Hand-over after the visit to a state-owned coal mining group, which will buy by open tender.

They want a battery inspection robot that hangs from a rail and patrols underground roadways, so that nobody has to walk past conveyors and pumps every shift. We plan for 120 a year. Bids above 300,000 yuan per robot, without track, are unlikely to win.

**Track (already chosen)**
- I-beam GB/T 706 No. 10: 100 high, 68 wide, web 4.5 mm, flange slope 1:6. It hangs from its upper side.
- Curves down to 1.5 m radius, slopes up to 20°, wet coal dust on the steel.
- No supply line along it. Position tags (RFID) are fixed near it.

**Robot**
- Mass up to 40 kg.
- With the cameras in any position and aerials included: within 850 mm long, 500 mm wide and 750 mm below the rail's underside.
- 0.5 m/s over the whole route.
- Five hours' patrol at an average draw of 55 W; charging without exposed contacts.
- Holds on the slope without power. Two people must be able to bring a dead one home.
- Stops for obstacles both ways, and survives running into the track's end at full speed.

**What it must observe**
- Zoom video and hot spots up to 130 °C, all round and 80° up and down.
- Sound, with speech both ways.
- Methane, carbon monoxide, smoke, temperature and humidity.
- Everything goes out over the mine's 5G network.

**Rules and surroundings**
- Firedamp: Group I, protection level Mb, to IEC 60079. It must go dead at 1 % methane.
- IP54.
- Electronics must be changeable with the robot on the rail.

How we make it and whom we buy from is open.

---

**Forces at the limit of the brief**

I size the drive for 40 kg on 20°. The slope pulls with 40 × 9.81 × sin 20° = 134 N. Rolling drag, taken as 2 % of all wheel loads, adds about 25 N, so the drive must give 159 N. On wet coal dust I count on a friction coefficient of only 0.3.

**Gripping a dirty rail**

Driving the wheels that carry the weight is simplest. But the weight presses on the flange with only 392 × cos 20° = 369 N. Even with all four wheels driven, they would need a friction of about 0.38. A rack would not slip, but it would have to be added to every metre of the track already chosen, and our price cannot carry that.

So two 130 mm wheels pinch the web from both sides. Each sits with its motor on a cradle that pivots 150 mm below the tyre's middle. Two springs of about 400 N act 82 mm above the pivot, which gives 800 × 82 / 150 = 437 N. The cradle's overhanging weight takes off a few newtons, so I count on 430 N at each tyre. The two tyres then need a friction of 159 / 860 = 0.185.

Each wheel has a 12 V, 60 W gear motor of 5.5 N m at 83 rpm. Together they give 2 × 5.5 / 0.065 = 169 N at 0.565 m/s. That is 96 W at the rail, out of 144 W that their supply allows.

The tyre overhangs its two 6002 bearings. The upper one carries 430 × 45.5 / 23 = 850 N, against a static rating of 2.85 kN.

A spring brake of 0.4 N m ahead of each 36:1 gearbox can hold 0.4 × 36 / 0.065 = 220 N, so the torque of either brake alone exceeds the slope's pull. For grip both are needed, because one tyre holds only 0.3 × 430 = 129 N on wet dust. Each brake has a hand lever that springs back. One person holds both levers, by hand or by a cord, while the other tows.

**Curves and the end of the track**

Four wheels with tapered polyurethane tyres carry the weight on the lower flange, in two bogies 208 mm apart. In a 1.5 m curve each bogie turns by asin(104 / 1500) = 4.0°; the swivels are laid out for 5°. The web moves 3.6 mm sideways between the bogies, and the cradles follow by 1.4°.

Rollers beside the flange guide each bogie, and two under it stop it from lifting.

At full speed 40 kg holds 6.4 J. Two polyurethane buffers of about 20 N/mm each take that in 18 mm, with 715 N together. This acts 155 mm above the middle of the swivel's upper bearing. If the 20 mm king pin took it all, it would see 715 × 155 / 785 = 141 MPa. Stainless 303 yields at about 240 MPa. If the motors push on with their peak of 270 N, the buffers give 26 mm at 1,035 N, and the pin sees 204 MPa.

**Staying safe in firedamp**

A flameproof case is the usual answer. Round a body of 630 × 300 × 150 mm, 6 mm steel would weigh 31 kg, which leaves 9 kg for all the rest. I choose intrinsic safety instead.

Cells, fuse and current limiters are potted in one block. Only seven 12 V outputs leave it: four of 3 A for the motors and three of 2 A. An inductive charger is potted in with them, so charging needs no contact. The gas module's alarm contact opens the enable line at 1 % methane, and all outputs go off.

**Sparks and static on the outside**

Light alloy can spark on rusty steel. Exposed structural pieces are therefore steel or plastic, and aluminium sits behind covers, between the pods or under a bonded plastic jacket.

The shell is 3 mm PC-ABS V0, about 2.3 kg for that body; 1.5 mm steel would be 7.7 kg. Its larger panels exceed the 10,000 mm² of chargeable plastic that Group I allows. They wear conductive paint, earthed through their screws, the frame and a brush on each bogie that sweeps the rail.

**Two cameras on one cross shaft**

One pan-tilt head turns one zoom and one thermal camera all round, up and down; fixed cameras would need several of each. The cameras hang in two pods, one at each end of a tilt shaft, so they roughly balance across the pan axis. The thermal camera reads up to 150 °C.

Pan and tilt use the same worm drive: a small stepper and a 60:1 worm with a lead angle of 3.6°, which holds without a brake. Half of the motor's 0.14 N m at 40 % efficiency gives 1.7 N m. For pods of about 2.5 kg, still to be weighed, that allows a mass centre 69 mm off the tilt axis.

A slip ring lets the head pan without end. Tilt leads hang in a loop, and pins stop the shaft at ±92°.

**Processes for 120 a year**

Bogie, cradle and worm drive are each designed once and used twice, which doubles the batch of their pieces. Deck, chassis, sensor brackets and hatches are cut from sheet or plate and need no tools of their own.

The faceted shell is injection moulded. Its walls lean 1° for release, and round holes that lie across the pull are drilled afterwards. The head's turret and lid, one of each per robot, are sintered from PA12 without a mould. Shafts and pins are turned; yokes and motor mounts are milled.

**Leads, assembly and service**

The carriage plugs into seven M12 sockets in the roof, the nose and the lamps into two in a bulkhead, and the head into one under the belly. Bogies, cradles, head and shells are built as units. Trays, head and electronics go on the chassis, then the covers; the carriage follows on four pillars.

A jack screw spreads the cradles while the robot is run onto the rail. That removes the drive's grip, so it is done only on a level end.

On the rail, the main board and 5G terminal come out through a roof hatch. The network switch and gas module come off with a side hatch. The head drops after one plug and four screws. At some 8 kg it would fall on whoever takes out the last one, so a 2 mm wire rope, which breaks at about 2 kN, runs from an ear of its flange to a lug welded to the neck's back. The rope holds it 72 mm off its middle, so the head would sink about 6 mm there, tip by roughly 35° with its front down, and hang. A second person therefore supports it while the last screw comes out and the rope is unhooked.

**Check against the brief**

The model that follows still lacks the braking resistors' new place; this holds up its release, and so do the buyer's answer on the view and the measuring of mass and drag.

- **Mass:** estimated at 30 kg without rail; to be weighed.
- **Space:** met. With the head's full sweep and the aerials it takes about 740 × 430 mm of 850 × 500, and 676 of 750 mm below the rail.
- **Curves:** met, at 4.0° of 5°.
- **Slope:** not shown at 40 kg, as 159 of 169 N leaves only 6 % and the drag is assumed. The estimated 30 kg would need 123 N. Mass and drag must be measured before release; if 169 N falls short, the gear motors must be stronger. Grip on wet dust and the added drag of a curve on the slope are to be tested.
- **Speed:** met on the level, at 0.565 m/s; uphill it depends on the same drag. Missed on long descents, which are run at 0.3 m/s because the braking resistors heat the body. They must move out of the body into the open air, onto a cooling plate behind a steel guard, to shed up to 134 × 0.5 = 67 W. The plate's size, a place for it away from the plastic and the battery, and a sealed way out for the leads are still to be worked out. Whether they stay below the 150 °C that Group I allows under coal dust is then to be tested.
- **Patrol time:** 12.8 × 24 / 55 = 5.6 hours at 55 W, but only if a new battery is fully drained. Five hours take 275 of its 307 Wh. Losses and ageing are still to be worked out; if they exceed the rest, the battery must grow. A route with much climbing draws more and shortens it.
- **Charging:** the robot's side needs no contacts. The charging point on the track is still to be designed, and charging through the box's painted wall is to be tested.
- **Holding and recovery:** brakes met by torque; grip and towing to be tested.
- **Obstacles:** three sensors look forward and two back; stopping distance to be tested.
- **Track end:** to be tested. With the motors pushing on, the king pin keeps 15 % in reserve. Its nut's preload and a downhill end must still be added; if they use that up, it needs a stronger steel.
- **View:** met level and downward, missed in part upward. Pan is endless and tilt is ±92°, but the body and the battery box hide what lies above them, toward the rear from roughly 15° up. To the buyer: is it enough to see these places from farther along the track, or is a second pair of cameras behind the body worth its mass and price? Whether a pair small enough can be had must be checked first, as only 850 − 740 = 110 mm of length is left. At some tilts the hoods pass only 1.7 mm below the pan flange's level.
- **Sound, speech, gas, smoke and climate:** each has its device; to be tested in the roadway.
- **Tags and 5G:** reading distance and reception to be tested.
- **Methane cut-off:** provided; to be tested. The robot then stays where it is until someone turns its main switch off and on.
- **Mb and IP54:** to be tested and certified. Damaged paint must be made good with the same paint, or the earthing is lost.
- **Service on the rail:** met for the main board, 5G terminal, network switch, gas module and head. The battery comes down with its box. How the travel motors, which hold their own drivers, come out there is not worked out yet. Missed for the braking resistors, which lie out of easy reach of both hatches. Their new place must be open to a key on the rail, and changing them there is to be tested. So are the jerk with which the rope catches the head, and how far the head then tips.
- **Price:** not costed; this must be done before the bid, against the 300,000 yuan. The friction drive on plain rail, the repeated units, the sheet parts and the sintered single pieces serve it.

design.py (build123d, millimetres) builds the pieces and their assembly, and ends with product, the parts list, where each made piece names the folder of its shop programs. Part 1 of 5:

FILE: design.py
"""Rail-hung mine inspection robot: two bogies and a twin web drive, a sensor body and a pan-tilt head with two cameras."""

import math
from functools import cache
from itertools import groupby

from build123d import *


# Rail: GB/T 706 No. 10, 100 x 68 x 4.5, flange slope 1:6. Carriage heights count from its underside.
RAIL_Z, RAIL_LENGTH = 626, 1320  # one short length of the track
RAIL_H, RAIL_W, RAIL_WEB, RAIL_FLANGE, RAIL_SLOPE = 100, 68, 4.5, 7.6, 1 / 6
TRAVEL = 400
STOP_T, STOP_H, STOP_LEG, STOP_REACH, STOP_BOLTS, BUFFER = 8, 30, 88, 63, (42, 72), 50
STOP_Z, STOP_HOLE = 47, 8.4  # close holes (ISO 273, fine); the travel switches pass 6 over stop and striker
STRIKER_T, STRIKER_W = 2, 22  # a travel switch stays over its striker to the end of the buffers' stroke

# Light alloy sparks on rusty steel (IEC 60079-0, Group I), so what can strike the rail or the roadway is steel or plastic, or wears a bonded jacket
JACKET_T, BOND = 2, 0.2
# No outer plastic may hold a charge: the most ohms of its paint across a square, and from any spot of it to the earth brushes. The trays are earthed on the
# chassis, covers and battery box through their posts, nose and tail on the body, and the hatches through gaskets of carbon-filled silicone
PAINT_OHMS, EARTH_OHMS = 10**7, 10**9

# Bogies
BOGIE_X = 104
YOKE_T, YOKE_IN, YOKE_OUT, YOKE_TOP, YOKE_SADDLE, YOKE_FOOT = 26, 38, 60, 68, -40, -90
YOKE_WAIST, YOKE_HEAD, YOKE_BAR, YOKE_BOSS = 48, 23, 14, 21
LEG_Y = (YOKE_IN + YOKE_OUT) / 2
LOAD_D, LOAD_W, LOAD_Y, LOAD_CORE = 55, 20, 21, 44
AXLE_Z = RAIL_FLANGE + ((RAIL_W + RAIL_WEB) / 4 - LOAD_Y) * RAIL_SLOPE + LOAD_D / 2
ROLLER_D, ROLLER_W, GUIDE_X, SLEEVE, SPIDER_T = 28, 10, 30, 32.9, 5
GUIDE_Y, LIMIT_Z = (RAIL_W + ROLLER_D) / 2 + 1, -ROLLER_D / 2 - 0.5  # a rolled flange may be 2 wider than its size
LIMIT_Y, LIMIT_COLLAR = (SLEEVE + ROLLER_W) / 2, 11.45  # two rollers under the rail, each close to a leg
KING_FLATS, KING_HEAD, BRUSH_AT = 24, 5, (23, 27)
BRUSH_H = 39  # free height: the bristles lean over on the rail, and follow it through a vertical curve and as the tyres wear
SPIDER_SCREWS, LEG_SCREWS, FAIRING_SCREWS = [(0, -22), (0, 22)], (-3, 7), [(-15.5, -78), (15.5, -78)]
SWIVEL_D, SWIVEL_TOP, SWIVEL_SPAN, SWIVEL_PCD = 68, -102, 40, 55
SWIVEL_COLLAR, SWIVEL_DRAIN = 26.5, 36  # a V-ring on the collar shuts each swivel above, and the deck is open under it
DECK_Z, DECK_T = -184, 6
TETHERS, TETHER_EYE = [(-BOGIE_X, 49), (BOGIE_X, 49)], (36, 20, 13)  # eye bolts M6 (DIN 580) on the far side: ring outside and inside, shank
SWIVEL_H = SWIVEL_TOP - DECK_Z - DECK_T
PILLAR_D, PILLARS = 16, [(x, y) for x in (-84, 84) for y in (-69, 69)]  # four M8, where a key reaches them past the guide rollers
PILLAR_FLATS, FLAT_W, FLAT_Z = 13, 12, 28  # for a spanner
READER, READER_AT, READER_SCREWS = (30, 84, 12), (-33, -80, 103), (-28, 20)
SWITCH, SWITCH_X, SWITCH_SCREWS, BRACKET_T, CRANK_T = (56, 18, 18), -82, (6, 20), 4, 3
AXLE_GROOVE, NUT_THREAD = (13, 4.4), 11  # a set screw keeps each stub axle in; the thread under a locking nut M20 x 1

# Web drive: a wheel on each side of the web, on a sprung cradle
DRIVE_D, DRIVE_W, DRIVE_CORE, DRIVE_Z = 130, 24, 116, 38
DRIVE_Y = -(DRIVE_D + RAIL_WEB) / 2
DRIVE_WALL, DRIVE_HUB, HUB_TOP, WHEEL_DRAIN, WHEEL_DRAIN_PCD = 3, 28, 47, 8, 100  # the hub stands above the wheel's floor, which drains at its rim
HUB_NOSE = 19  # it bears on the bearing's inner ring, and the keyway runs out through it
RIM_RIB, LOAD_RIB, DRIVE_RIB = 1.5, 8, 10  # height and widths of the rib round each rim that keys its tyre
MOTOR_D, MOTOR_PILOT, MOTOR_PCD, MOTOR_SHAFT, MOTOR_RPM, MOTOR_NM = 57, 38, 47, 12, 83, 5.5
MOTOR_GLANDS = [(32, y, -113) for y in (-7, 7)]  # one lead for power, one for brake and signals
# A lever on each motor lifts its brake for as long as it is pulled, and springs back. A dead robot is walked home on its tether with both levers held,
# by hand or by a cord through their eyes, and stops when they are let go
LEVER_Z, LEVER_SEAT, LEVER_EYE, LEVER_SWING = -96, (52, 8), 67, 15
MOUNT_Z, MOUNT_T, MOUNT_X, MOUNT_Y, EAR_X, EAR_Y = -28, 20, 36, (-98, -38), 61, -52  # the ears end short of the guide sleeves' swing
HOUSING_H, WHEEL_SPAN = 40, 14
CHEEK_T, CHEEK_SCREWS, CHEEK_SCREW_Z, COVER_SCREWS = 6, (-64, -88), -22, [(-69, -48), (-69, -74)]
PIVOT_Y, PIVOT_Z, OPENING = -28, -100, 2.5
STUD_X, STUD_Z, TOWER_T, TOWER_NECK, TOWER_SCREWS = 53, -18, 15, 22, (-25, 25)
SPRING_WIRE, SPRING_OD, SPRING_COILS, SPRING_FITTED, SPRING_FREE, SPRING_LEAST = 3.5, 21, 6, 37, 45.5, 33  # 400 N each
# A jack screw in each motor mount pushes on a pin in the other. Six turns of either, with a key between the covers, hold both tyres 2.5 off the web,
# so that the robot is run onto the rail, or has a tyre changed, on the track's level end
JACK_X, JACK_Z, JACK_LENGTH, JACK_THREAD, JACK_GAP, JACK_TURNS, ANVIL, ANVIL_SEAT = 24, -13.5, 40, 16, 3, 6, (6, 60), 9
# Drive cover: height, face, end of the flat, end and depth of the slanted facet
COVER_ROWS = [(-110, 102, 57, 86, 72), (-90, 128, 66, 104, 72), (-52, 128, 97, 126, 72), (-8, 128, 100, 126, 72), (70, 126, 97, 122, 72)]
COVER_GAP, COVER_HORN, COVER_SHOULDER, COVER_EDGE, COVER_OPEN = 27, 70, -8, 76, 102
COVER_KNEE = -24  # inside, the face begins to lean here, under the shoulder's rounded corner

# Body. Heights count from the belly.
BELLY_Z, WALL, FLANK, CHIN, SEAM_RISE = 294, 3, 0.4, 1 / 3, 4.5
SEAM_GAP, SEAL_T = 2, 3  # foam strips seal the seams, squeezed by a third
LIP_T, LIP_H, LIP_GAP = 1.2, 6, 0.3  # the trays' lip stands inside the covers
LAP, LAP_T, TONGUE, TONGUE_SCREWS, TONGUE_STRIP = 5, 2, (18, 180), [(10, y) for y in (-75, 0, 75)], (12, 166, 4)  # the front cover runs on under the rear one
DRAFT = math.tan(math.radians(1))  # the mouldings' walls lean by this
LAP_LEAN = math.tan(math.radians(3))  # the lap's end leans, so that the mould shuts on a slope
CORNER_R, FACET_R, ROOT_R = WALL / 2, 1.2, 0.8  # inside corners of the mouldings: between walls, among small facets, and round ribs and bosses
NOSE_X, SEAM_X, CHIN_X, REAR_X, HALF = -276, -210, -165, 300, 150
ROOF_Z, RIDGE_X, CORNER_X, ROOF_FALL = 138, 130, 237, 1 / 8
# Rows: x, half width, lower and upper crease, half width and height of the belly, and of the roof
BODY_ROWS = [
    (NOSE_X, HALF + FLANK * NOSE_X, 46, 141, 30, CHIN * (CHIN_X - NOSE_X), 24, 153),
    (SEAM_X, HALF + FLANK * SEAM_X, 22, 138, 54, CHIN * (CHIN_X - SEAM_X), 48, 147),
    (CHIN_X, HALF + FLANK * CHIN_X, 17, 136, 48, 0, 62, 143),
    (0, HALF, 11, 128, 100, 0, 116, ROOF_Z),
    (RIDGE_X, HALF, 13, 127, 102, 0, 116, ROOF_Z),
    (CORNER_X, HALF, 16, 112, 104, 0, 116, ROOF_Z - ROOF_FALL * (CORNER_X - RIDGE_X)),
    (REAR_X + 2, 104, 22, 106, 92, 0, 80, ROOF_Z - ROOF_FALL * (REAR_X + 2 - RIDGE_X)),
]
TAIL, TAIL_Z, VENT = (180, 49, 51), 79, (24, 6)
TAIL_SCREWS, TAIL_POST = [(x, y) for x in (-79, 79) for y in (-12, 12)], TAIL[2] + SEAM_GAP - WALL
LAMP_AT, LAMP_ANGLE, LAMP_LENGTH, LAMP_H, LAMP_SINK = (-152, 118, 47), 10, 140, 26, 8
LENS_T, LENS_SPACER, LENS_SEAL = 3, 4.5, 1.5  # two screws hold lens and board
# Lamp pod as seen square to its face, from the middle of the lens
POD_OUTLINE = [(-100, -12, 8), (-100, 43, 8), (0, 49, 200), (84, 46, 80), (121, 37, 9), (121, 6, 14), (96, -19, 40), (40, -29, 120), (-56, -25, 60)]
EYE_AT, EYE_SINK, BROW_Z, MIC_Z, LAMP_START = (-268, 76, 63), 6, 126, 52, -230
# The lobes that hold the two lower sensors: half of their outline at the front, and where they run into the seam
LOBE_ROWS = [[(99, 39, 22), (99, 86, 22), (62, 86, 20), (44, 70, 10)], [(107, 23, 16), (107, 97, 16), (62, 97, 20), (44, 88, 10)]]
NOSE_SCREW, TAB, CHIN_T, CHIN_STRIP = (-222, 121), (48, 16, 5), 2, (10, 84, 4)
BULKHEAD_X, BULKHEAD_TIP, BULKHEAD_LEAN, BULKHEAD_Y, BULKHEAD_Z = -169, 1.4, 0.01, 18, 66  # it shuts the body off from the nose
NOSE_DRAINS = [(BULKHEAD_X - 3.5, y) for y in (-46, 46)]
CHIN_SCREWS = [(x, s * y) for x, y in ((-98, 27), (-62, 38), (-14, 36)) for s in (-1, 1)]
FRONT_SCREWS, MIDDLE_SCREWS, END_SCREWS = ([(x, s * y) for x, y in row for s in (-1, 1)]
    for row in (((-150, 72), (-70, 96)), ((11, 121), (100, 121)), ((184, 121), (264, 109), (287.5, 29))))
REAR_SCREWS = MIDDLE_SCREWS + END_SCREWS
COLUMN_Z, POST_H, END_POST_H = 21, 100, 80  # screws from below go into spacers that hang from the roof
CHASSIS_Z, CHASSIS_T, TRAY_SCREWS = 10, 5, [(-64, -28), (-64, 28), (-16, -48), (-16, 48)]
SHELF_Z = CHASSIS_Z + CHASSIS_T
# M12 sockets (IEC 61076-2-101) in the roof, for the carriage's leads: the motors' power, reader and front switch, rear switch, the motors' brakes and signals
MOTOR_SOCKETS, FRONT_SOCKETS, REAR_SOCKET = [(64, y, ROOF_Z) for y in (-92, 92)], [(-44, y, 140.5) for y in (-82, 82)], (228, -100, 128.5)
BRAKE_SOCKETS, BRAKE_PLUG_TURN = [(152, y, ROOF_Z) for y in (-88, 88)], 150
HEAD_SOCKET_AT, NECK_HOLE = (-26, 0), 24  # the head plugs into the belly, in the open behind the neck; its plug passes the hole in the neck's back
SOCKET_HOLE, SOCKET_BACK, PLUG_H, ELBOW = 16.4, 15, 42, (28, 0, 23)
PILLAR_HOLE, PILLAR_SEATS = 19, [(x, y, 141.2 if x < 0 else ROOF_Z) for x, y in PILLARS]  # level faces for the V-rings
AERIALS, AERIAL_LEAN, AERIAL_SPLAY, AERIAL_LENGTH = [(262, -88, 124), (262, 88, 124)], 34, 13, 258  # splayed, they clear the rail by 13 in a curve of 1.2 m
# A hatch in the roof, over the main board and the 5G terminal under it, and one in the far flank, which carries the network switch and the gas module
HATCH_X, HATCH, SIDE_HATCH_AT, SIDE_HATCH, HATCH_T, HATCH_RIM, FRAME_T = 212, (140, 144), (100, 70), (168, 88), 1.5, 12, 4
SMALL_UNIT, SMALL_UNITS_X, SMALL_UNIT_SCREWS = (64, 48, 26), (-37, 37), [(-22, 0), (22, 0)]
GAS_AT, CLIMATE_AT = (206, -124, 2), (238, -124, 2)
SMOKE_AT, SPEAKER_AT, MAIN_SWITCH_AT = (206, 124, 2), (210, 54), (205, 94)  # far side
TAIL_EYES = (-58, 58)
# Units on the chassis, which also takes the braking resistors' heat: middle; length, width, height; foot plate; screws
ROUTER_AT, ROUTER, ROUTER_FOOT, ROUTER_SCREWS = (195, 0), (110, 76, 30), (90, 96), [(x, y) for x in (-35, 35) for y in (-43, 43)]
RESISTORS_AT, RESISTOR, RESISTOR_FOOT, RESISTOR_SCREWS = [(50, y) for y in (-45, -15, 15, 45)], (64, 26, 12), (88, 26), [(-38, 0), (38, 0)]
CHASSIS_WINDOWS = [(ROUTER_AT, (84, 64)), *[((x, y), size) for x, size in ((10, (80, 28)), (128, (52, 28))) for y in (-82, 82)]]
MAIN_BOARD_AT, MAIN_BOARD, HEAD_BOARD, LAMP_BOARD, BOARD_T, MAIN_LIFT, BOARD_LIFT = (207, 0), (104, 114), (70, 100), (130, 20), 1.6, 60, 8
POWER_HOLE, POWER_BORE, POWER_LEAD, POWER_LEADS, LAMP_SCREWS, LAMP_LEAD = (264, 0), 20, 6, (-3.5, 3.5), (-40, 40), -60
# Sockets on the boards, from the middle of each
MAIN_PLUGS = {
    "reader": (-35, -51), "near motor": (-17, -50), "drive supply": (10, -50), "near rear eye": (35, -51),
    "front switch": (-35, 51), "far brake": (-18, 51), "speaker": (-4, 51), "body supply": (15, 50), "far rear eye": (35, 51),
    "nose": (-46, -36), "lamps": (-46, -23), "head": (-46, -8), "radio": (-46, 9), "network": (-46, 21), "gas module": (-46, 35),
    "far motor": (45, -36), "near brake": (46, -17), "rear switch": (46, -3), "stop": (45, 18), "main switch": (46, 34), "resistors": (-27, -33),
}
HEAD_PLUGS = {
    "slip ring": (-29, 0), "zoom camera": (-29, -30), "thermal camera": (-29, 30), "wiper": (-13, -44), "fill lamp": (1, -44), "pan home": (15, -44),
    "laser": (-13, 44), "light sensor": (1, 44), "tilt home": (15, 44), "pan": (29, -28), "tilt": (29, 28),
}

# Battery box
BOX_X, BOX, BOX_PANEL, BOX_POST, BOX_GAP = 173, (246, 200, 106), 3, 90, 3
BOX_INNER_R = 7  # the least radius in the plan that the hollow follows
BOX_SEAT, BOX_RIB = 4, (2.4, 140)  # the rim's foam strip meets a level rib under the belly; a rib inside leads its push to the chassis
BOX_SCREWS, BREATHERS = [(x, y) for x in (-103, 103) for y in (-82, 82)], [(-108, 0), (108, 0)]  # the box comes off downward
LIMITER = (6.2, 8)  # bore and outside of the sleeves that take the box screws' squeeze off the mouldings
BATTERY, BATTERY_SOCKET, STRAP_T, STRAP_GAP, STRAP_SCREWS = (196, 140, 86), (16, 30, 10), 1.5, 2, [(0, -85), (0, 85)]
BATTERY_SOCKET_Y, COIL_AT, COIL = -52, (52, 49), (80, 60, 27)  # the charging coil is potted with the cells, and reaches to the box's far wall
WARNING_AT, WARNING, RATING_AT, RATING, PLATE_T = (-34, -60), (112, 66), (68, -60), (66, 36), 1
PANEL_AT, PANEL, PANEL_SCREWS = (0, -53.5), (214, 99, 1.5), [(-99, -60), (12, -14), (12, -98.5), (86, -14), (86, -98.5)]

# Neck. Head heights count from the tilt axis.
HEAD_X, TILT_Z = -122, 63
FLANGE, FLANGE_Z, FLANGE_T, FLANGE_SCREWS = (122, 144), 123, 12, [(x, y) for x in (-50, 50) for y in (-59, 59)]
FLANGE_FLOOR, FLANGE_POCKET = 3, [(56, 3), (56, 51), (42, 51), (42, 67)]  # two pockets lighten it from above
FOOT_T, NECK, NECK_WALL, CROWN, CROWN_T, REGISTER = 5, 70, 3, 80, 8, 60
NECK_Z = FLANGE_Z + FLANGE_T + FOOT_T
NECK_H = BELLY_Z + CHASSIS_Z - CROWN_T - TILT_Z - NECK_Z
CROWN_SCREWS, COLLAR_SCREWS = [(x, y) for x in (-21, 21) for y in (-21, 21)], [(0, -57), (0, 57)]
# A wire rope catches the head when its flange screws are out. A stop on its lower end is glued into an ear of the pan flange, or the slack would let it down onto the turning turret, and its upper end hooks into a lug on the neck
ROPE, ROPE_Y, ROPE_EAR, ROPE_SEAT = 2, 18, (79, 20), (70, 4, 10, 7)  # ear: end, width; seat: place, bore, counterbore and its depth
LUG, LUG_HOLE, LUG_Z = (25, 20), (17, 8), 45

# Pan-tilt head
CASE, CASE_R, CASE_Z, CASE_WALL, GASKET_T, LID_T = (146, 136), 10, (-53, 65), (4, 6), 1, 8
CASE_SCREWS = [(x, y) for x in (-66, 66) for y in (-61, 61)]
GASKET_SHEET, SPOT_FACE = 1.2, 0.5  # gaskets as cut; the cartridges sit on machined faces
LID_PAD, POD_POST = 7, (10, 20)  # the plastic lid, faces and backs seal on foam, and seat on pads and posts round their screws
LID_SINK, SMALL_INSERT = 2.5, (4, 5)
CAP_Z, CAP_T, CAP_BOSS, TURRET = CASE_Z[1] + GASKET_T, 6, 60, 118
CAP_H = FLANGE_Z - 2 - CAP_Z
SPINDLE_PCD, SLIP_PCD, HEAD_BOARD_AT = 52, 35, (-27, 0)
MODULE, TEETH, WORM_PD, BACKLASH, WHEEL_W, WORM_DROP = 1, 60, 16, 0.06, 10, 24
WORM_Y, LEAD_ANGLE = -(MODULE * TEETH + WORM_PD) / 2, math.degrees(math.atan(MODULE / WORM_PD))
WORM_LEAD, WORM_TIP, WORM_ROOT = math.pi * MODULE, WORM_PD + 2 * MODULE, WORM_PD - 2.5 * MODULE
WORM_THREAD, STEPPER_X, WORM_BEARING_X, STEPPER_PITCH = 12, 32, -36, 31
WORM_BEVEL = 2.5  # both ends of the thread are chamfered to below its root
BRACKET_W, BRACKET_BASE, BRACKET_HOLES, BRACKET_TAPS, KEEPERS = 38, 5, [(-16, -52), (16, -52)], [(-8, -47), (8, -47)], (-11.5, 11.5)
BRACKET_H, BRACKET_POST = WORM_DROP + BRACKET_W / 2, (9, 24)
DOWEL, DOWELS, STEPPER_PILOT = (3, 10), [(-21, -28), (21, -28)], 22.05  # they fix the worm's distance from its wheel
DOWEL_SLOT = 4  # the second dowel stands in a slot along the worm
# The pan housing turns the slip ring's rotor: a fork on the worm bracket holds a sleeve by two flats, and the sleeve's slot holds the rotor by two more.
# The sleeve floats in the spindle, so it puts no side load on the rotor; the rotor's lead lies slack inside it, and is tied to the fork
SPINDLE_BORE, ROTOR_D, ROTOR_END, ROTOR_FLATS = 12, 7, -34, (5.5, 7)  # flats: across, long
DRIVER_D, DRIVER_BORE, DRIVER_FLATS, DRIVER_SLOT, DRIVER_WINDOW, DRIVER_LIFT = 11, 5.5, (8.5, 4), 5.8, 12, 1  # the sleeve
FORK_T, FORK_GAP, FORK_W, FORK_FOOT, FORK_TIP, FORK_THROAT = 2, 9, 20, 12, 8, -16
FORK_X = WORM_BEARING_X + BRACKET_POST[0] / 2
FORK_DOWEL, FORK_SCREW, FORK_HOLES, FORK_SEAT = (FORK_X, WORM_Y - 8), (FORK_X, WORM_Y + 8), (3.1, 3.2), 6
ROTOR_LEAD, TIE, TIE_HEAD, TIE_NECK = 4, (2.5, 1), (4.7, 5, 3.6), 4  # the tie sits on a neck as wide as the lead
TIE_X = FORK_X - (FORK_FOOT + TIE_NECK) / 2
HOME_Y, HOME_SENSOR, HOME_SCREW = -23, (24, 8, 12), 8  # a Hall switch over a magnet in each worm wheel
TILT_RANGE, TILT_PIN, TILT_PIN_R = 92, (6, 28), 23  # a pin in the worm wheel meets the bracket at each end, so the leads cannot wind up
TILT_WALL, CARTRIDGE_PCD, HUB_PCD, HUB_Y, SHAFT_END = CASE[1] / 2 - CASE_WALL[1], 50, 44, 76, 97
# A wave spring between shaft and worm wheel presses each against its bearing with 50 N, and with 43 to 57 N if the case is 0.5 off its width
WAVE_SPRING, SHIM_T = (20.5, 27.5, 3.7), 1  # bore, outside, fitted height
HUB_GROOVE, HUB_SCREW_Y = (15, 4.4), 93  # two set screws, driven from the pod's open ends, keep each hub on the shaft
POD, POD_Y, POD_R = (162, 92, 110), 127, 8
POD_WALL, CORE_DRAFT = 2.8, math.tan(math.radians(0.6))  # a pod is cored from both ends, so its wall grows toward the middle
POD_SCREWS = [(y, z) for y in (-38, 38) for z in (-47, 47)]
POD_PLATE, POD_PLATE_X = (42, 40), -18  # under each pod
FACE_T, BACK_T, HOOD, HOOD_T, HOOD_LIFT, HOOD_SCREWS = 8, 5, (206, 101, 35), 2, 7, [(x, y) for x in (-55, 55) for y in (-26, 26)]
ZOOM_AT, ZOOM_D, FILL_AT, WIPER_AT, WIPER_PARK, WIPER_SWEEP, WIPER_LENGTH = (0, 13), 50, (-21, -36), (18, -37), 9, 55, 76
WIPER_W, WIPER_PIN, WIPER_PIN_AT = 7, 2.5, 24  # the arm runs up to a pin at each end
WIPER_GAP, BLADE_H, BLADE_NECK = 7, 7.4, 0.8  # the lip leans over on its neck, and presses with about 1 N
THERMAL_AT, THERMAL_D, LASER_AT, DAYLIGHT_AT = (0, 22), 38, (0, -14), (0, -39)
CAMERA_HALF, TRAY_T, TRAY_TABS, CAMERA_SCREWS = 25, 2, [(36.5, -10), (36.5, 10)], (32, 62)

# ISO metric coarse pitches, ISO 273 clearance holes, ISO 4762 heads and keys, ISO 7380 heads and keys
PITCH = {2: 0.4, 3: 0.5, 4: 0.7, 5: 0.8, 6: 1, 8: 1.25}
CLEAR = {2: 2.4, 3: 3.4, 4: 4.5, 5: 5.5, 6: 6.6, 8: 9}
HEAD = {2: 3.8, 3: 5.5, 4: 7, 5: 8.5, 6: 10, 8: 13}
KEY = {2: 1.5, 3: 2.5, 4: 3, 5: 4, 6: 5, 8: 6}
BUTTON = {3: (5.7, 2), 4: (7.6, 2.5), 6: (10.5, 4), 8: (14, 5)}
KEY_SEATS = {15: (5, 9.8), 17: (4, 10.3), 20: (4, 11.8)}  # DIN 6885 in a hub: width, and reach from the axis
N7, K7, K5, G6 = -0.01, -0.005, 0.008, -0.01  # bearing seats that grip, two in housings and one on a shaft, and one that slides

X, Y, Z = Vector(1, 0, 0), Vector(0, 1, 0), Vector(0, 0, 1)
ON_END = (Align.CENTER, Align.CENTER, Align.MIN)
HANGING = (Align.CENTER, Align.CENTER, Align.MAX)


def facing(point, normal, x_dir=None):
    """A place at point whose z looks along normal."""
    normal = Vector(normal)
    return Location(Plane(point, x_dir or (Y if abs(normal.X) > 0.99 else X - normal * normal.X), normal))


def circle_of(count, diameter, start=45):
    return [(diameter / 2 * math.cos(a := math.radians(start + 360 * k / count)), diameter / 2 * math.sin(a)) for k in range(count)]


def corners(size, margin):
    return [(x * (size[0] / 2 - margin), y * (size[1] / 2 - margin)) for x in (-1, 1) for y in (-1, 1)]


def outline(points, plane=Plane.XY):
    """A face through points (u, v), each with its corner radius if it has one."""
    turn = sum(a[0] * b[1] - b[0] * a[1] for a, b in zip(points, [*points[1:], points[0]]))
    points = list(points if turn > 0 else points[::-1])
    spots, edges = [], []
    for before, here, after in zip([points[-1], *points], points, [*points[1:], points[0]]):
        p, radius = Vector(here[:2]), here[2] if len(here) > 2 else 0
        back, on = (Vector(before[:2]) - p).normalized(), (Vector(after[:2]) - p).normalized()
        half = math.acos(max(back.dot(on), -1)) / 2
        reach = radius / math.tan(half)
        spots.append((p + back * reach, p + (back + on).normalized() * (radius / math.sin(half) - radius) if radius else None, p + on * reach))
    for (start, middle, end), following in zip(spots, [*spots[1:], spots[0]]):
        if middle is not None:
            edges.append(Edge.make_three_point_arc(start, middle, end))
        if (following[0] - end).length > 1e-6:
            edges.append(Edge.make_line(end, following[0]))
    return plane * Face(Wire(edges))


def mirrored(half):
    """Both sides of an outline that is given for u > 0."""
    return [*half, *[(-p[0], *p[1:]) for p in half[::-1]]]


def inset(points, by):
    """An anticlockwise outline drawn in by that much, with its radii."""
    out = []
    for before, here, after in zip([points[-1], *points], points, [*points[1:], points[0]]):
        a, b = (Z.cross(Vector(q[:2]) - Vector(p[:2])).normalized() for p, q in ((before, here), (here, after)))
        p = Vector(here[:2]) + (a + b) * (by / (1 + a.dot(b)))
        out.append((p.X, p.Y, max(here[2] - by, 1) if len(here) > 2 else 0))
    return out


def half_section(points):
    """The face to revolve about Z, through points (diameter, z)."""
    return outline([(d / 2, z) for d, z in dict.fromkeys(points)], Plane.XZ)


def stepped(steps, edge=0.5):
    """Points along steps (diameter, from z, to z), with each end and outer shoulder chamfered; a negative edge gives a bore's."""
    points = []
    for k, (d, start, end) in enumerate(steps):
        before, after = (min((d - steps[n][0]) / (2 * edge), 1) if 0 <= n < len(steps) else 1 for n in (k - 1, k + 1))
        points += [(round(d - 2 * edge * before, 3), start), (d, start + abs(edge))] if before > 0 else [(d, start)]
        points += [(d, end - abs(edge)), (round(d - 2 * edge * after, 3), end)] if after > 0 else [(d, end)]
    return points


def turned(outside, bore=None, edge=0.5):
    """The half section of a turned piece, from the steps of its outside and of its bore."""
    inside = stepped(bore, -edge) if bore else [(0, outside[0][1]), (0, outside[-1][2])]
    return half_section(stepped(outside, edge) + inside[::-1])


def groove(size, z):
    """The half section of a groove (diameter of its floor, width) round a shaft."""
    return half_section([(size[0] + out, z + s * size[1] / 2) for out, s in ((0, -1), (3, -1), (3, 1), (0, 1))])


def tapped(size, depth):
    """A blind tapped hole at each location: the thread, and three pitches of drilled hole under it."""
    Hole(size / 2, depth)
    Hole((size - PITCH[size]) / 2, depth + 3 * PITCH[size])


def sunk(size, depth):
    """A clearance hole for an ISO 10642 screw at each location."""
    CounterSinkHole(CLEAR[size] / 2, 1.12 * size, depth, 90)


def blind(diameter, depth):
    """A hole at each location that goes down from it only."""
    Cylinder(diameter / 2, depth, align=HANGING, mode=Mode.SUBTRACT)


def two_flats(diameter, across, length):
    """Two flats that look along y, from each location up a shaft."""
    with GridLocations(0, across + diameter, 1, 2):
        Box(diameter, diameter, length, align=ON_END, mode=Mode.SUBTRACT)


def cored(mouth, depth):
    """A hole at each location as a drafted core pin leaves it."""
    Cone(mouth / 2 - depth * DRAFT, mouth / 2, depth, align=HANGING, mode=Mode.SUBTRACT)


def boss(diameter, height, hole=0, depth=0):
    """A moulded boss at each location, with its face there and its root below, and a hole cored for a heat-set insert or a screw."""
    Cone(diameter / 2 + height * DRAFT, diameter / 2, height, align=HANGING)
    if hole:
        blind(hole, depth)


def drafted(points, plane, depth, lean=DRAFT, wall=0):
    """An outline that shrinks as it rises from a plane; with a wall, the room inside it, open below."""
    rows = ((-1 if wall else 0), depth - wall)
    with BuildPart() as part:
        loft([outline(inset(points, wall + z * lean), plane.offset(z)) for z in rows], ruled=True)
    return part.part


def creases(part, least=25):
    """The edges at which a solid's faces meet at more than so many degrees."""
    normals = {}
    for face in part.faces():
        for edge in face.edges():
            normals.setdefault(edge, []).append(face.normal_at(edge @ 0.5))
    return ShapeList(edge for edge, pair in normals.items() if pair[0].get_angle(pair[-1]) > least)


def oblong(size, radius):
    return mirrored([(size[0] / 2, -size[1] / 2, radius), (size[0] / 2, size[1] / 2, radius)])


def rounded(size, radius, plane=Plane.XY):
    return outline(oblong(size, radius), plane)


def folded(path, thickness, radius, plane=Plane.XY):
    """The section of a strip whose middle follows path through square bends of that inside radius."""
    sides = []
    for side in (1, -1):
        row = []
        for k, here in enumerate(path):
            ways = [(Vector(b) - Vector(a)).normalized() for a, b in zip(path, path[1:])][max(k - 1, 0):k + 1]
            p = Vector(here) + sum((Z.cross(way) for way in ways), Vector()) * (side * thickness / 2)
            inner = len(ways) == 2 and ways[0].cross(ways[1]).Z * side > 0
            row.append((p.X, p.Y, 0 if len(ways) == 1 else radius if inner else radius + thickness))
        sides.append(row)
    return outline(sides[0] + sides[1][::-1], plane)


# ---------------------------------------------------------------- the skin

CHIN_PLANE = Plane((CHIN_X, 0, 0), (1, 0, -CHIN), (CHIN, 0, 1))
LAMP_WAY = Vector(math.cos(math.radians(LAMP_ANGLE)), math.sin(math.radians(LAMP_ANGLE)), 0)
LAMP_PLANES = [Plane((LAMP_AT[0], s * LAMP_AT[1], LAMP_AT[2]), (LAMP_WAY.X, s * LAMP_WAY.Y, 0), (-LAMP_WAY.Y, s * LAMP_WAY.X, 0)) for s in (-1, 1)]
FLANK_WALL, CHIN_WALL, REAR_SEAM = WALL * math.cos(math.atan(FLANK)), WALL * math.cos(math.atan(CHIN)), BODY_ROWS[-1][2] + SEAM_RISE


def on_flank(x, z, side=1):
    """A place on the body's flank, looking out."""
    slope = FLANK * (x < 0)
    return facing((x, side * (HALF + slope * x - DRAFT * z), z), Vector(-slope, side, DRAFT).normalized())


def on_rear(y, z):
    return facing((REAR_X - DRAFT * (z - REAR_SEAM), y, z), Vector(1, 0, DRAFT).normalized(), Y)


def on_box(x, z, side):
    """A place on the battery box's side, looking out."""
    return facing((x, side * (BOX[1] / 2 + BOX_PANEL + DRAFT * (z + BOX_GAP)), z), Vector(0, side, -DRAFT).normalized())


def bulkhead_half(z):
    """Half the bulkhead's thickness at a height: it tapers from roof and floor toward the seam."""
    return BULKHEAD_TIP / 2 + BULKHEAD_LEAN * abs(z - BODY_ROWS[2][2] - SEAM_RISE)


def round_rim(size):
    """The eight screws of a hatch."""
    return [(x * (size[0] - HATCH_RIM) / 2, y * (size[1] - HATCH_RIM) / 2) for x in (-1, 0, 1) for y in (-1, 0, 1) if x or y]


def body_row(x):
    a, b = next((a, b) for a, b in zip(BODY_ROWS, BODY_ROWS[1:]) if a[0] <= x < b[0])
    return [p + (q - p) * (x - a[0]) / (b[0] - a[0]) for p, q in zip(a, b)]


def body_corners(row, wall):
    _, half, low, high, belly, belly_z, roof, roof_z = row
    return inset(mirrored([(belly, belly_z, 6), (half - DRAFT * low, low, 4), (half - DRAFT * high, high, 6), (roof, roof_z, 12)]), wall)


def body_section(row, wall):
    return outline(body_corners(row, wall), Plane.YZ.offset(row[0]))


@cache
def hull(first, last, wall=0):
    """The body's faceted wedge between two rows; with a wall, the room inside it."""
    with BuildPart() as wedge:
        loft([body_section(row, wall) for row in BODY_ROWS[first:last + 1]], ruled=True)
    return wedge.part


@cache
def under_seam(lift=0):
    """All that lies under the seam between covers and belly trays, which runs just above the lower crease."""
    seam = [(row[0], row[2] + SEAM_RISE + lift) for row in BODY_ROWS]
    with BuildPart() as below:
        extrude(outline([*seam, (400, REAR_SEAM + lift), (400, -60), (NOSE_X, -60)], Plane.XZ), HALF + 60, both=True)
    return below.part


@cache
def rear_form(wall=0):
    end = [(-9, -20), *[(REAR_X - wall - DRAFT * abs(z - REAR_SEAM), z) for z in (-20, REAR_SEAM, 160)], (-9, 160)]
    with BuildPart() as form:
        add(hull(3, 6, wall))
        extrude(outline(end, Plane.XZ), HALF + 10, both=True, mode=Mode.INTERSECT)
    return form.part


@cache
def lamp_form(wall=0):
    """The near lamp pod, a crowned blister that grows out of the flank toward the nose."""
    layers = [(wall, 9 + wall / 2), (2 + wall, 3.5 + wall * 0.8), (8 + wall / 2, wall), (58, wall - 2)]
    with BuildPart() as pod:
        loft([outline(inset(POD_OUTLINE[::-1], edge), LAMP_PLANES[0].offset(-depth)) for depth, edge in layers], ruled=True)
    return pod.part


@cache
def lamp_room(side=-1):
    """All that lies outside a flank and behind the nose's lobe, where a lamp pod sits."""
    width = HALF + FLANK * SEAM_X + 0.5
    with BuildPart() as room:
        extrude(outline([(LAMP_START, side * (width + 0.8)), (SEAM_X + 20, side * (width - 0.8)), (40, side * width), (40, side * 200), (LAMP_START, side * 200)]),
            200, both=True)
    return room.part


@cache
def nose_form(wall=0):
    """The dark nose as one solid: the wedge's tip, and a lobe on each side with a bridge between them."""
    with BuildPart() as lobes:
        loft([outline(inset(mirrored(half), wall), Plane.YZ.offset(x)) for half, x in zip(LOBE_ROWS, (EYE_AT[0] + wall, SEAM_X))], ruled=True)
        if wall == WALL:
            fillet(lobes.faces().sort_by(Axis.X)[0].edges(), FACET_R)
    with BuildPart() as form:
        add(hull(0, 1, wall))
        with Locations((NOSE_X - 5, 0, 0)):
            Box(10 + 2 * wall, 200, 400, mode=Mode.SUBTRACT)
        if wall in (0, WALL):
            fillet(form.faces().sort_by(Axis.X)[0].edges(), FACET_R if wall else 3)
        add(lobes.part)
    return form.part


@cache
def drive_cover_form(wall=0):
    """A drive cover as one solid: a faceted shield with a horn beside the wheel."""
    rows = [(COVER_KNEE if wall == WALL and z == COVER_SHOULDER else z, *sizes) for z, *sizes in COVER_ROWS]
    sections = [outline(inset([(0, -face), (flat, -face, 14), (end, -depth, 3), (end + 6, -40), (0, -40)], wall), Plane.XY.offset(z))
        for z, face, flat, end, depth in rows]
    low, top = COVER_ROWS[0][0] + 1, COVER_ROWS[-1][0] - 2
    side = [(COVER_GAP, low), (140, low), (140, top), (COVER_HORN, top, 10), (COVER_HORN, COVER_SHOULDER + 6, 12), (COVER_GAP, COVER_SHOULDER - 3, 9)]
    with BuildPart() as form:
        loft(sections, ruled=True)
        add(drafted(inset(side, wall), Plane.XZ.offset(70), 60, 1.5 * DRAFT), mode=Mode.INTERSECT)
    return form.part

# ---------------------------------------------------------------- rail and bogies

STOP_X = TRAVEL + BOGIE_X + YOKE_T / 2 + BUFFER
GUIDES = [(x, y) for x in (-GUIDE_X, GUIDE_X) for y in (-GUIDE_Y, GUIDE_Y)]
YOKE_HALF = [(YOKE_BOSS, YOKE_FOOT, 3), (YOKE_BOSS, YOKE_SADDLE - YOKE_BAR, 7), (YOKE_WAIST, YOKE_SADDLE - YOKE_BAR, 12),
    (YOKE_WAIST, YOKE_HEAD - YOKE_OUT + YOKE_WAIST, 7), (YOKE_OUT, YOKE_HEAD, 3), (YOKE_OUT, YOKE_TOP), (YOKE_IN, YOKE_TOP), (YOKE_IN, YOKE_SADDLE, 7)]


def make_rail():
    tip = RAIL_FLANGE - (RAIL_W - RAIL_WEB) / 4 * RAIL_SLOPE
    root = RAIL_FLANGE + (RAIL_W - RAIL_WEB) / 4 * RAIL_SLOPE
    half = [(RAIL_W / 2, 0), (RAIL_W / 2, tip, 3.3), (RAIL_WEB / 2, root, 6.5), (RAIL_WEB / 2, RAIL_H - root, 6.5), (RAIL_W / 2, RAIL_H - tip, 3.3),
        (RAIL_W / 2, RAIL_H)]
    with BuildPart() as rail:
        extrude(outline(mirrored(half), Plane.YZ), RAIL_LENGTH / 2, both=True)
        with Locations(*[facing((s * (STOP_X + x), 0, STOP_Z), Y) for s in (-1, 1) for x in STOP_BOLTS]):
            Hole(STOP_HOLE / 2, 10)
    return rail.part


def make_stop_bracket():
    with BuildPart() as bracket:
        extrude(folded([(STOP_LEG, -STOP_T / 2), (STOP_T / 2, -STOP_T / 2), (STOP_T / 2, -STOP_REACH)], STOP_T, 2 * STOP_T), STOP_H / 2, both=True)
        with Locations(*[facing((x, 0, 0), Y) for x in STOP_BOLTS]):
            Hole(STOP_HOLE / 2, STOP_T)
        with Locations(facing((0, RAIL_WEB / 2 - LEG_Y, 0), -X)):
            Hole(CLEAR[8] / 2, STOP_T)
    return bracket.part


def make_striker():
    top, leg, middle = STOP_H / 2, -STOP_T - STRIKER_T / 2, RAIL_WEB / 2 - LEG_Y
    start, edge = STOP_BOLTS[0] - 14, middle - STRIKER_W / 2
    with BuildPart() as striker:
        extrude(folded([(leg, -10), (leg, top - STRIKER_T / 2), (edge, top - STRIKER_T / 2)], STRIKER_T, STRIKER_T, Plane.YZ.offset(start)), STOP_LEG - start, dir=X)
        with Locations((start, middle, top)):
            Box(start - STOP_T - 2, STRIKER_W, STRIKER_T, align=(Align.MAX, Align.CENTER, Align.MAX))
        with Locations(*[facing((x, leg, 0), Y) for x in STOP_BOLTS]):
            Hole(STOP_HOLE / 2, STRIKER_T)
    return striker.part


def make_yoke():
    with BuildPart() as yoke:
        extrude(outline(mirrored(YOKE_HALF), Plane.YZ), YOKE_T / 2, both=True)
        with Locations((0, 0, YOKE_SADDLE)):
            blind(20, YOKE_SADDLE - YOKE_FOOT)
            with Locations(*SPIDER_SCREWS):
                tapped(5, 9)
        with Locations(facing((0, 0, AXLE_Z), Y)):
            Hole(7.5, YOKE_OUT)
        with Locations(facing((0, 0, LIMIT_Z), Y)):
            Hole(4.1, YOKE_OUT)
        with Locations(*[(x, y, YOKE_TOP) for x in LEG_SCREWS for y in (-LEG_Y, LEG_Y)]):
            tapped(4, 10)
        with Locations(*[facing((-YOKE_T / 2, y, z), -X) for y, z in FAIRING_SCREWS]):
            tapped(4, 9)
        with Locations(*[facing((-YOKE_T / 2, y, AXLE_Z), -X) for y in (-LEG_Y, LEG_Y)]):
            blind(4, YOKE_T / 2)
    return yoke.part


def make_roller_plate():
    arm = [(YOKE_T / 2 + 2, 30, 2.5), (YOKE_T / 2 + 2, GUIDE_Y + 10, 8), (GUIDE_X + 10, GUIDE_Y + 10, 10), (GUIDE_X + 10, 38, 10), (20, 14, 10)]
    with BuildPart() as plate:
        extrude(outline(mirrored([*arm, *[(x, -y, r) for x, y, r in arm[::-1]]])), SPIDER_T)
        Hole(10.2)
        with Locations(*GUIDES):
            Hole(4.15)
        with Locations(*SPIDER_SCREWS):
            Hole(CLEAR[5] / 2)
        with Locations(BRUSH_AT):
            Hole(2)
    return plate.part


def sleeve(outside, bore, length):
    with BuildPart() as ring:
        revolve(turned([(outside, 0, length)], [(bore, 0, length)], 0.3), Axis.Z)
    return ring.part


def make_roller_sleeve():
    return sleeve(13, 8.2, SLEEVE)


def make_limit_collar():
    return sleeve(13, 8.2, LIMIT_COLLAR)


def make_swivel_collar():
    return sleeve(SWIVEL_COLLAR, 20.2, YOKE_FOOT - SWIVEL_TOP)


def make_swivel_spacer():
    return sleeve(SWIVEL_COLLAR, 20.2, SWIVEL_SPAN)


def king_pin_blank():
    seat = SWIVEL_TOP - 24 - SWIVEL_SPAN - YOKE_SADDLE - SPIDER_T
    with BuildPart() as pin:
        revolve(turned([(20, seat - NUT_THREAD, seat), (18.4, seat, seat + 2.5), (19.98, seat + 2.5, 0), (28, 0, KING_HEAD)]), Axis.Z)
    return pin.part


def make_king_pin():  # M20 x 1 for a locking nut, and a hexagon to hold it by
    with BuildPart() as pin:
        add(king_pin_blank())
        extrude(hexagon(KING_FLATS), 200, both=True, mode=Mode.INTERSECT)
    return pin.part


def make_swivel_housing():
    low = SWIVEL_H - 12 - SWIVEL_SPAN
    with BuildPart() as housing:
        revolve(turned([(SWIVEL_D, 0, SWIVEL_H)], [(42 + N7, 0, low), (37, low, SWIVEL_H - 12), (42 + N7, SWIVEL_H - 12, SWIVEL_H)], 0.8), Axis.Z)
        with Locations(*[facing((x, y, 0), -Z) for x, y in circle_of(4, SWIVEL_PCD)]):
            tapped(6, 16)
    return housing.part


def make_swivel_jacket():  # its top covers the upper bearing, and the V-ring runs on it
    top, bore = SWIVEL_H + JACKET_T, SWIVEL_D + 2 * BOND
    with BuildPart() as jacket:
        revolve(turned([(bore + 2 * JACKET_T, 1, top)], [(bore, 1, SWIVEL_H), (SWIVEL_COLLAR + 2.5, SWIVEL_H, top)]), Axis.Z)
    return jacket.part


def make_stub_axle():  # z counts from the rail's middle
    inner, outer = LOAD_Y - LOAD_W / 2, LOAD_Y + LOAD_W / 2
    with BuildPart() as axle:
        revolve(turned([(10 + G6, inner - 3, outer), (14.97, outer, YOKE_OUT), (19, YOKE_OUT, YOKE_OUT + 3)]), Axis.Z)
        revolve(groove(AXLE_GROOVE, LEG_Y), Axis.Z, mode=Mode.SUBTRACT)
        revolve(half_section([(9.6, inner - 1.1), (11, inner - 1.1), (11, inner), (9.6, inner)]), Axis.Z, mode=Mode.SUBTRACT)  # DIN 471 groove
    return axle.part


def rim(core, width, rib, start=0):
    """The steps of a wheel's rim, with a rib round its middle."""
    low, high = (start + (width + s * rib) / 2 for s in (-1, 1))
    return [(core, start, low), (core + 2 * RIM_RIB, low, high), (core, high, start + width)]


def make_load_wheel():
    with BuildPart() as hub:
        revolve(turned(rim(LOAD_CORE, LOAD_W, LOAD_RIB), [(26 + N7, 0, 8), (22.5, 8, LOAD_W - 8), (26 + N7, LOAD_W - 8, LOAD_W)], 0.3), Axis.Z)
    return hub.part


def tyre(core, width, rib, small, large):
    seat = [(core, 0), *stepped(rim(core, width, rib), 0.3)[2:-2], (core, width)]
    with BuildPart() as ring:
        revolve(outline([(small / 2, 0, 1), (large / 2, width, 1), *[(d / 2, z) for d, z in seat[::-1]]], Plane.XZ), Axis.Z)
    return ring.part


def make_load_tyre():  # tapered to the flange's slope
    return tyre(LOAD_CORE, LOAD_W, LOAD_RIB, LOAD_D - LOAD_W * RAIL_SLOPE, LOAD_D + LOAD_W * RAIL_SLOPE)


FAIRING = mirrored([(60, YOKE_FOOT - 4, 10), (69, -80, 10), (69, -41, 4), (57, -41, 3), (40, -63, 14)])
FAIRING_RIM = Plane.YZ.offset(7).rotated((0, 0, 180))

SKIRT_RELIEF = 0.6  # the skirt is this much thinner than the face, so that its inside corner clears the yoke


def fairing_room(wall=WALL):
    """What is taken out of a fairing: its hollow, the yoke's place, the collar's notch, and all behind its slanted rim."""
    back = -YOKE_T / 2 - WALL + wall
    with BuildPart() as room:
        add(drafted([(y, z, max(r, 2 * WALL)) for y, z, r in inset(FAIRING, -SKIRT_RELIEF)], FAIRING_RIM, 7 + YOKE_T / 2 + WALL, wall=wall))
        fillet(room.faces().sort_by(Axis.X)[0].edges(), FACET_R)
        extrude(outline([(back, -YOKE_OUT - 1), (60, -YOKE_OUT - 6), (60, YOKE_OUT + 6), (back, YOKE_OUT + 1)], Plane.XY.offset(-70)), 80, dir=Z)
        extrude(outline([(-14, -13), (60, -19), (60, 19), (-14, 13)], Plane.XY.offset(-70)), 60, dir=-Z)
        extrude(outline([(6, -130), (60, -130), (60, 10), (-4, 10), (-4, -60), (6, -80)], Plane.XZ), 120, both=True)
    return room.part


def make_bogie_fairing():
    with BuildPart() as fairing:
        add(drafted(FAIRING, FAIRING_RIM, 7 + YOKE_T / 2 + WALL))
        fillet(fairing.faces().sort_by(Axis.X)[0].edges(), 2)
        add(fairing_room(), mode=Mode.SUBTRACT)
        with Locations(*[facing((-YOKE_T / 2, y, z), X) for y, z in FAIRING_SCREWS]):
            blind(CLEAR[4], WALL)
    return fairing.part


def make_reader_bracket():
    rise, tip = READER_AT[2] - YOKE_TOP, READER_AT[0] - READER[0] / 2
    step = -YOKE_T / 2 - BRACKET_T
    with BuildPart() as bracket:
        section = folded([(YOKE_T / 2, BRACKET_T / 2), (step, BRACKET_T / 2), (step, rise - BRACKET_T / 2), (tip, rise - BRACKET_T / 2)], BRACKET_T, BRACKET_T,
            Plane.XZ.offset(YOKE_IN))
        extrude(section, YOKE_OUT - YOKE_IN, dir=-Y)
        extrude(outline([(tip, -YOKE_OUT), (tip, READER_AT[1] - READER[1] / 2, 3), (step - 7, READER_AT[1] - READER[1] / 2, 3), (step - 7, -YOKE_OUT)],
            Plane.XY.offset(rise)), BRACKET_T, dir=-Z)
        with Locations(*[(x, -LEG_Y) for x in LEG_SCREWS], *[(READER_AT[0] - 3, READER_AT[1] + y) for y in READER_SCREWS]):
            Hole(CLEAR[4] / 2)
    return bracket.part


def make_switch_bracket():  # the switch hangs under it, so that nothing stands lower than the yoke's top
    step, top = -YOKE_T / 2 - CRANK_T, SWITCH[2] + CRANK_T / 2
    with BuildPart() as bracket:
        section = folded([(YOKE_T / 2, CRANK_T / 2), (step, CRANK_T / 2), (step, top), (SWITCH_X - 2, top)], CRANK_T, CRANK_T, Plane.XZ)
        extrude(section, SWITCH[1] / 2, both=True)
        with Locations(*[(x, 0) for x in LEG_SCREWS], *[(SWITCH_X + x, 0) for x in SWITCH_SCREWS]):
            Hole(CLEAR[4] / 2)
    return bracket.part


def make_deck():
    swivels = [(s * BOGIE_X + x, y) for s in (-1, 1) for x, y in circle_of(4, SWIVEL_PCD)]
    towers = [(s * STUD_X, y) for s in (-1, 1) for y in TOWER_SCREWS]
    with BuildPart() as deck:
        extrude(outline(mirrored([(50, -48, 20), (76, -81, 10), (94, -81, 10), (141, -22, 30), (141, 22, 30), (94, 81, 10), (76, 81, 10), (50, 48, 20)])), DECK_T)
        extrude(outline(mirrored([(40, -34, 14), (40, 34, 14)])), DECK_T, mode=Mode.SUBTRACT)
        with Locations(*PILLARS):
            Hole(CLEAR[8] / 2)
        with Locations((-BOGIE_X, 0), (BOGIE_X, 0)):
            Hole(SWIVEL_DRAIN / 2)
        with Locations(*TETHERS):
            Hole(3)
        with Locations(*[facing((x, y, 0), -Z) for x, y in swivels + towers]):
            sunk(6, DECK_T)
    return deck.part


def make_pillar():
    height = RAIL_Z + DECK_Z - BELLY_Z - SHELF_Z
    with BuildPart() as pillar:
        revolve(turned([(PILLAR_D, 0, height)]), Axis.Z)
        with Locations(facing((0, 0, 0), -Z), facing((0, 0, height), Z)):
            tapped(8, 16)
        with Locations(*[facing((s * PILLAR_FLATS / 2, 0, FLAT_Z), s * X) for s in (-1, 1)]):
            Box(PILLAR_D, FLAT_W, PILLAR_D, align=ON_END, mode=Mode.SUBTRACT)
    return pillar.part


# ---------------------------------------------------------------- web drive

MOUNT_TOP = MOUNT_Z + MOUNT_T
WHEEL_KEYWAYS = [(5, 12, 4.5, 39.5), (4, 26, 4.5, -18)]  # width, length, radius of the floor, middle


def make_tower():
    foot = DECK_Z + DECK_T
    with BuildPart() as tower:
        extrude(outline(mirrored([(36, foot), (44, PIVOT_Z + 4, 30), (TOWER_NECK, -50, 30), (TOWER_NECK, -6, 4)]), Plane.YZ), TOWER_T / 2, both=True)
        extrude(outline(mirrored([(12, foot + 18, 11.5), (12, PIVOT_Z + 26, 11.5)]), Plane.YZ), TOWER_T, both=True, mode=Mode.SUBTRACT)
        with Locations(*[facing((0, y, PIVOT_Z), X) for y in (PIVOT_Y, -PIVOT_Y)]):
            Hole(5, TOWER_T)
        with Locations(facing((0, 0, STUD_Z), Y)):
            Hole(4.25, TOWER_NECK)
        with Locations(*[facing((0, y, foot), -Z) for y in TOWER_SCREWS]):
            tapped(6, 16)
    return tower.part


def make_motor_mount():
    half = [(MOUNT_X, MOUNT_Y[0], 2), (MOUNT_X, EAR_Y, 4.5), (EAR_X, EAR_Y), (EAR_X, MOUNT_Y[1], 2)]
    with BuildPart() as mount:
        extrude(outline(mirrored(half)), MOUNT_T)
        with Locations((0, DRIVE_Y)):
            Hole(MOTOR_PILOT / 2)
            with Locations(*circle_of(4, MOTOR_PCD)):
                Hole(CLEAR[5] / 2)
        with Locations(*[facing((x, MOUNT_Y[1], MOUNT_T / 2), Y) for x in (-STUD_X, STUD_X)]):
            blind(11, MOUNT_Y[1] - EAR_Y)
        with Locations(*[facing((s * MOUNT_X, y, CHEEK_SCREW_Z - MOUNT_Z), s * X) for s in (-1, 1) for y in CHEEK_SCREWS]):
            tapped(5, 12)
        with Locations(facing((JACK_X, MOUNT_Y[0], JACK_Z - MOUNT_Z), -Y)):
            blind(6, MOUNT_Y[1] - MOUNT_Y[0])
            blind(CLEAR[6], MOUNT_Y[1] - MOUNT_Y[0] - JACK_THREAD)
        with Locations(facing((-JACK_X, MOUNT_Y[1], JACK_Z - MOUNT_Z), Y)):
            blind(ANVIL[0], ANVIL_SEAT + 1.5)  # the pin bottoms on the drill's cone
    return mount.part


def cheek(hand):
    points = [(-57, MOUNT_TOP, 2), (MOUNT_Y[0], MOUNT_TOP, 2), (MOUNT_Y[0], -40, 12), (-78, -84, 12), (-38, PIVOT_Z - 13, 12), (PIVOT_Y + 13, PIVOT_Z - 13, 12),
        (PIVOT_Y + 13, PIVOT_Z + 8, 12), (-57, -40, 20)]
    with BuildPart() as plate:
        extrude(outline(points, Plane.YZ), CHEEK_T, dir=hand * X)
        with Locations(facing((0, PIVOT_Y, PIVOT_Z), X)):
            Hole(6, CHEEK_T)
        with Locations(*[facing((0, y, z), X) for y, z in COVER_SCREWS]):
            Hole(2, CHEEK_T)
        with Locations(*[facing((hand * CHEEK_T, y, CHEEK_SCREW_Z), hand * X) for y in CHEEK_SCREWS]):
            sunk(5, CHEEK_T)
    return plate.part


def make_right_cheek():
    return cheek(1)


def make_left_cheek():
    return cheek(-1)


def make_wheel_housing():  # for two 6002 bearings
    low = HOUSING_H - 9 - WHEEL_SPAN
    with BuildPart() as housing:
        revolve(turned([(MOTOR_PILOT - 0.03, -4, 0), (MOTOR_D, 0, 8), (38, 8, HOUSING_H)],
            [(32 + N7, -4, low), (28, low, HOUSING_H - 9), (32 + N7, HOUSING_H - 9, HOUSING_H)]), Axis.Z)
        with Locations(*circle_of(4, MOTOR_PCD)):
            Hole(CLEAR[5] / 2)
    return housing.part


def keyway(width, length, floor, z):
    """A closed keyway along z in the +x side of a shaft, down to that radius."""
    with BuildSketch(Plane((floor, 0, z), Z, X)) as slot:
        SlotOverall(length, width)
    return slot.sketch


def key_seat(bore):
    """The keyway through a hub, on its +x side."""
    width, reach = KEY_SEATS[bore]
    with BuildPart() as seat:
        Box(reach, width, 200, align=(Align.MIN, Align.CENTER, Align.CENTER))
    return seat.part


def make_wheel_shaft():  # DIN 6885 keyways: 5 for the wheel, 4 for the gear motor
    with BuildPart() as shaft:
        revolve(turned([(20, -25, 0), (15 + K5, 0, 32), (14.98, 32, 46.5)]), Axis.Z)
        with Locations(facing((0, 0, -25), -Z)):
            blind(MOTOR_SHAFT, 22)
        with Locations((0, 0, 46.5)):
            tapped(6, 12)
        for way in WHEEL_KEYWAYS:
            extrude(keyway(*way), 7, mode=Mode.SUBTRACT)
    return shaft.part


def make_wheel_spacer():
    return sleeve(20, 15.2, WHEEL_SPAN)


def drive_wheel_blank():
    outside = [(HUB_NOSE, 32, 34), (DRIVE_HUB, 34, DRIVE_Z), *rim(DRIVE_CORE, DRIVE_W, DRIVE_RIB, DRIVE_Z)]
    with BuildPart() as blank:
        revolve(turned(outside, [(15, 32, HUB_TOP), (DRIVE_CORE - 2 * DRIVE_WALL, HUB_TOP, DRIVE_Z + DRIVE_W)], 0.3), Axis.Z)
    return blank.part


def make_drive_wheel():
    with BuildPart() as hub:
        add(drive_wheel_blank())
        with Locations((0, 0, DRIVE_Z + DRIVE_WALL)):
            add(ring(DRIVE_HUB, DRIVE_CORE - 2 * DRIVE_WALL, DRIVE_W), mode=Mode.SUBTRACT)
            with Locations(*circle_of(6, WHEEL_DRAIN_PCD, 30)):
                blind(WHEEL_DRAIN, DRIVE_WALL)
        add(key_seat(15), mode=Mode.SUBTRACT)
    return hub.part


def make_drive_tyre():
    return tyre(DRIVE_CORE, DRIVE_W, DRIVE_RIB, DRIVE_D, DRIVE_D)


def make_clamp_spring():
    with BuildPart() as spring:
        Cylinder(SPRING_OD / 2, SPRING_FITTED, align=ON_END)
        Hole(SPRING_OD / 2 - SPRING_WIRE)
    return spring.part


def make_spring_guide():  # it seats the spring, and stops the cradle before the coils close
    with BuildPart() as guide:
        revolve(turned([(13, -SPRING_LEAST, 0), (SPRING_OD - 1, 0, 2)], [(8.2, -SPRING_LEAST, 2)], 0.3), Axis.Z)
    return guide.part


RIB_X, RIB_T = MOUNT_X + CHEEK_T, 3.3  # a cover's rib lies on the cheek, and is this thick under its screws


def drive_cover_room(wall=WALL):
    """What is taken out of a drive cover: its hollow, and all behind its stepped rim."""
    with BuildPart() as room:
        add(drive_cover_form(wall))
        if wall == WALL:
            fillet(creases(room.part, 50).filter_by(lambda edge: edge.center().Y < -COVER_EDGE), FACET_R)
        extrude(outline([(-20, 0), (-20, -COVER_OPEN), (RIB_X - 1, -COVER_OPEN), (RIB_X + 1, -COVER_EDGE), (180, -COVER_EDGE), (180, 0)]), 160, both=True)
        extrude(outline([(-20, 0), (-20, -COVER_OPEN), (COVER_HORN + 12, -COVER_OPEN), (COVER_HORN + 19, 0)], Plane.XY.offset(-36)), 196, dir=Z)
    return room.part


@cache
def drive_cover_moulding():
    with BuildPart() as cover:
        add(drive_cover_form())
        add(drive_cover_room(), mode=Mode.SUBTRACT)
        loft([outline([(RIB_X, -83 - grow), (RIB_X + thick, -83 - grow), (RIB_X + thick, -41 + grow), (RIB_X, -41 + grow)], Plane.XZ.offset(y))
            for y, thick, grow in ((62, 3.05, 0), (126, 4.45, 1.5))], ruled=True)
        fillet(cover.edges(Select.NEW).sort_by(SortBy.LENGTH)[-2:], FACET_R)
    return cover.part


def make_right_drive_cover():
    with BuildPart() as cover:
        add(drive_cover_moulding())
        with Locations(*[facing((RIB_X, y, z), -X) for y, z in COVER_SCREWS]):
            blind(CLEAR[4], 4)
    return cover.part


def make_left_drive_cover():
    with BuildPart() as cover:
        add(make_right_drive_cover())
        mirror(about=Plane.YZ, mode=Mode.REPLACE)
    return cover.part


# ---------------------------------------------------------------- body

BOX_HOLES, ANCHORS = ([(BOX_X + x, y) for x, y in spots] for spots in (BOX_SCREWS, STRAP_SCREWS))
CHIN_PLACES = [CHIN_PLANE.location * facing((u, v, 0), -Z) for u, v in CHIN_SCREWS]
NOSE_SCREWS = [on_flank(*NOSE_SCREW, s) for s in (-1, 1)]
EYES = [facing((x + EYE_SINK, y, z), -X) for x, y, z in ((EYE_AT[0], -EYE_AT[1], EYE_AT[2]), EYE_AT, (NOSE_X, 0, BROW_Z))]
TAIL_VENTS = [Plane((s * TAIL[0] / 2, 2, 22), Z, s * X) for s in (-1, 1)]
UNIT_SCREWS = [(at[0] + x, at[1] + y) for places, screws in (([ROUTER_AT], ROUTER_SCREWS), (RESISTORS_AT, RESISTOR_SCREWS)) for at in places for x, y in screws]
HATCH_UNIT_SCREWS = [(at + x, y) for at in SMALL_UNITS_X for x, y in SMALL_UNIT_SCREWS]
LABEL_SPOTS = [(x + u, z + v) for (x, z), size in ((WARNING_AT, WARNING), (RATING_AT, RATING)) for u, v in corners(size, 4)]
PANEL_PLACE = on_box(*PANEL_AT, -1) * Pos(-Vector(PANEL_AT))
PANEL_HOLES = [PANEL_PLACE * Pos(spot) for spot in LABEL_SPOTS + PANEL_SCREWS]
BOX_PLAN = mirrored([(BOX[0] / 2 - 16, -BOX[1] / 2 - BOX_PANEL, 5), (BOX[0] / 2 - 12.5, -BOX[1] / 2), (BOX[0] / 2, -BOX[1] / 2, 12), (BOX[0] / 2, BOX[1] / 2, 12),
    (BOX[0] / 2 - 12.5, BOX[1] / 2), (BOX[0] / 2 - 16, BOX[1] / 2 + BOX_PANEL, 5)])
INSERT_D, INSERT_L, BOSS_D = 5, 8, 10
TRAY_GATE = (BOX_X - 20, 0, SEAM_GAP - BOX_GAP)  # a pad under the rear tray, on which its sprue is cut
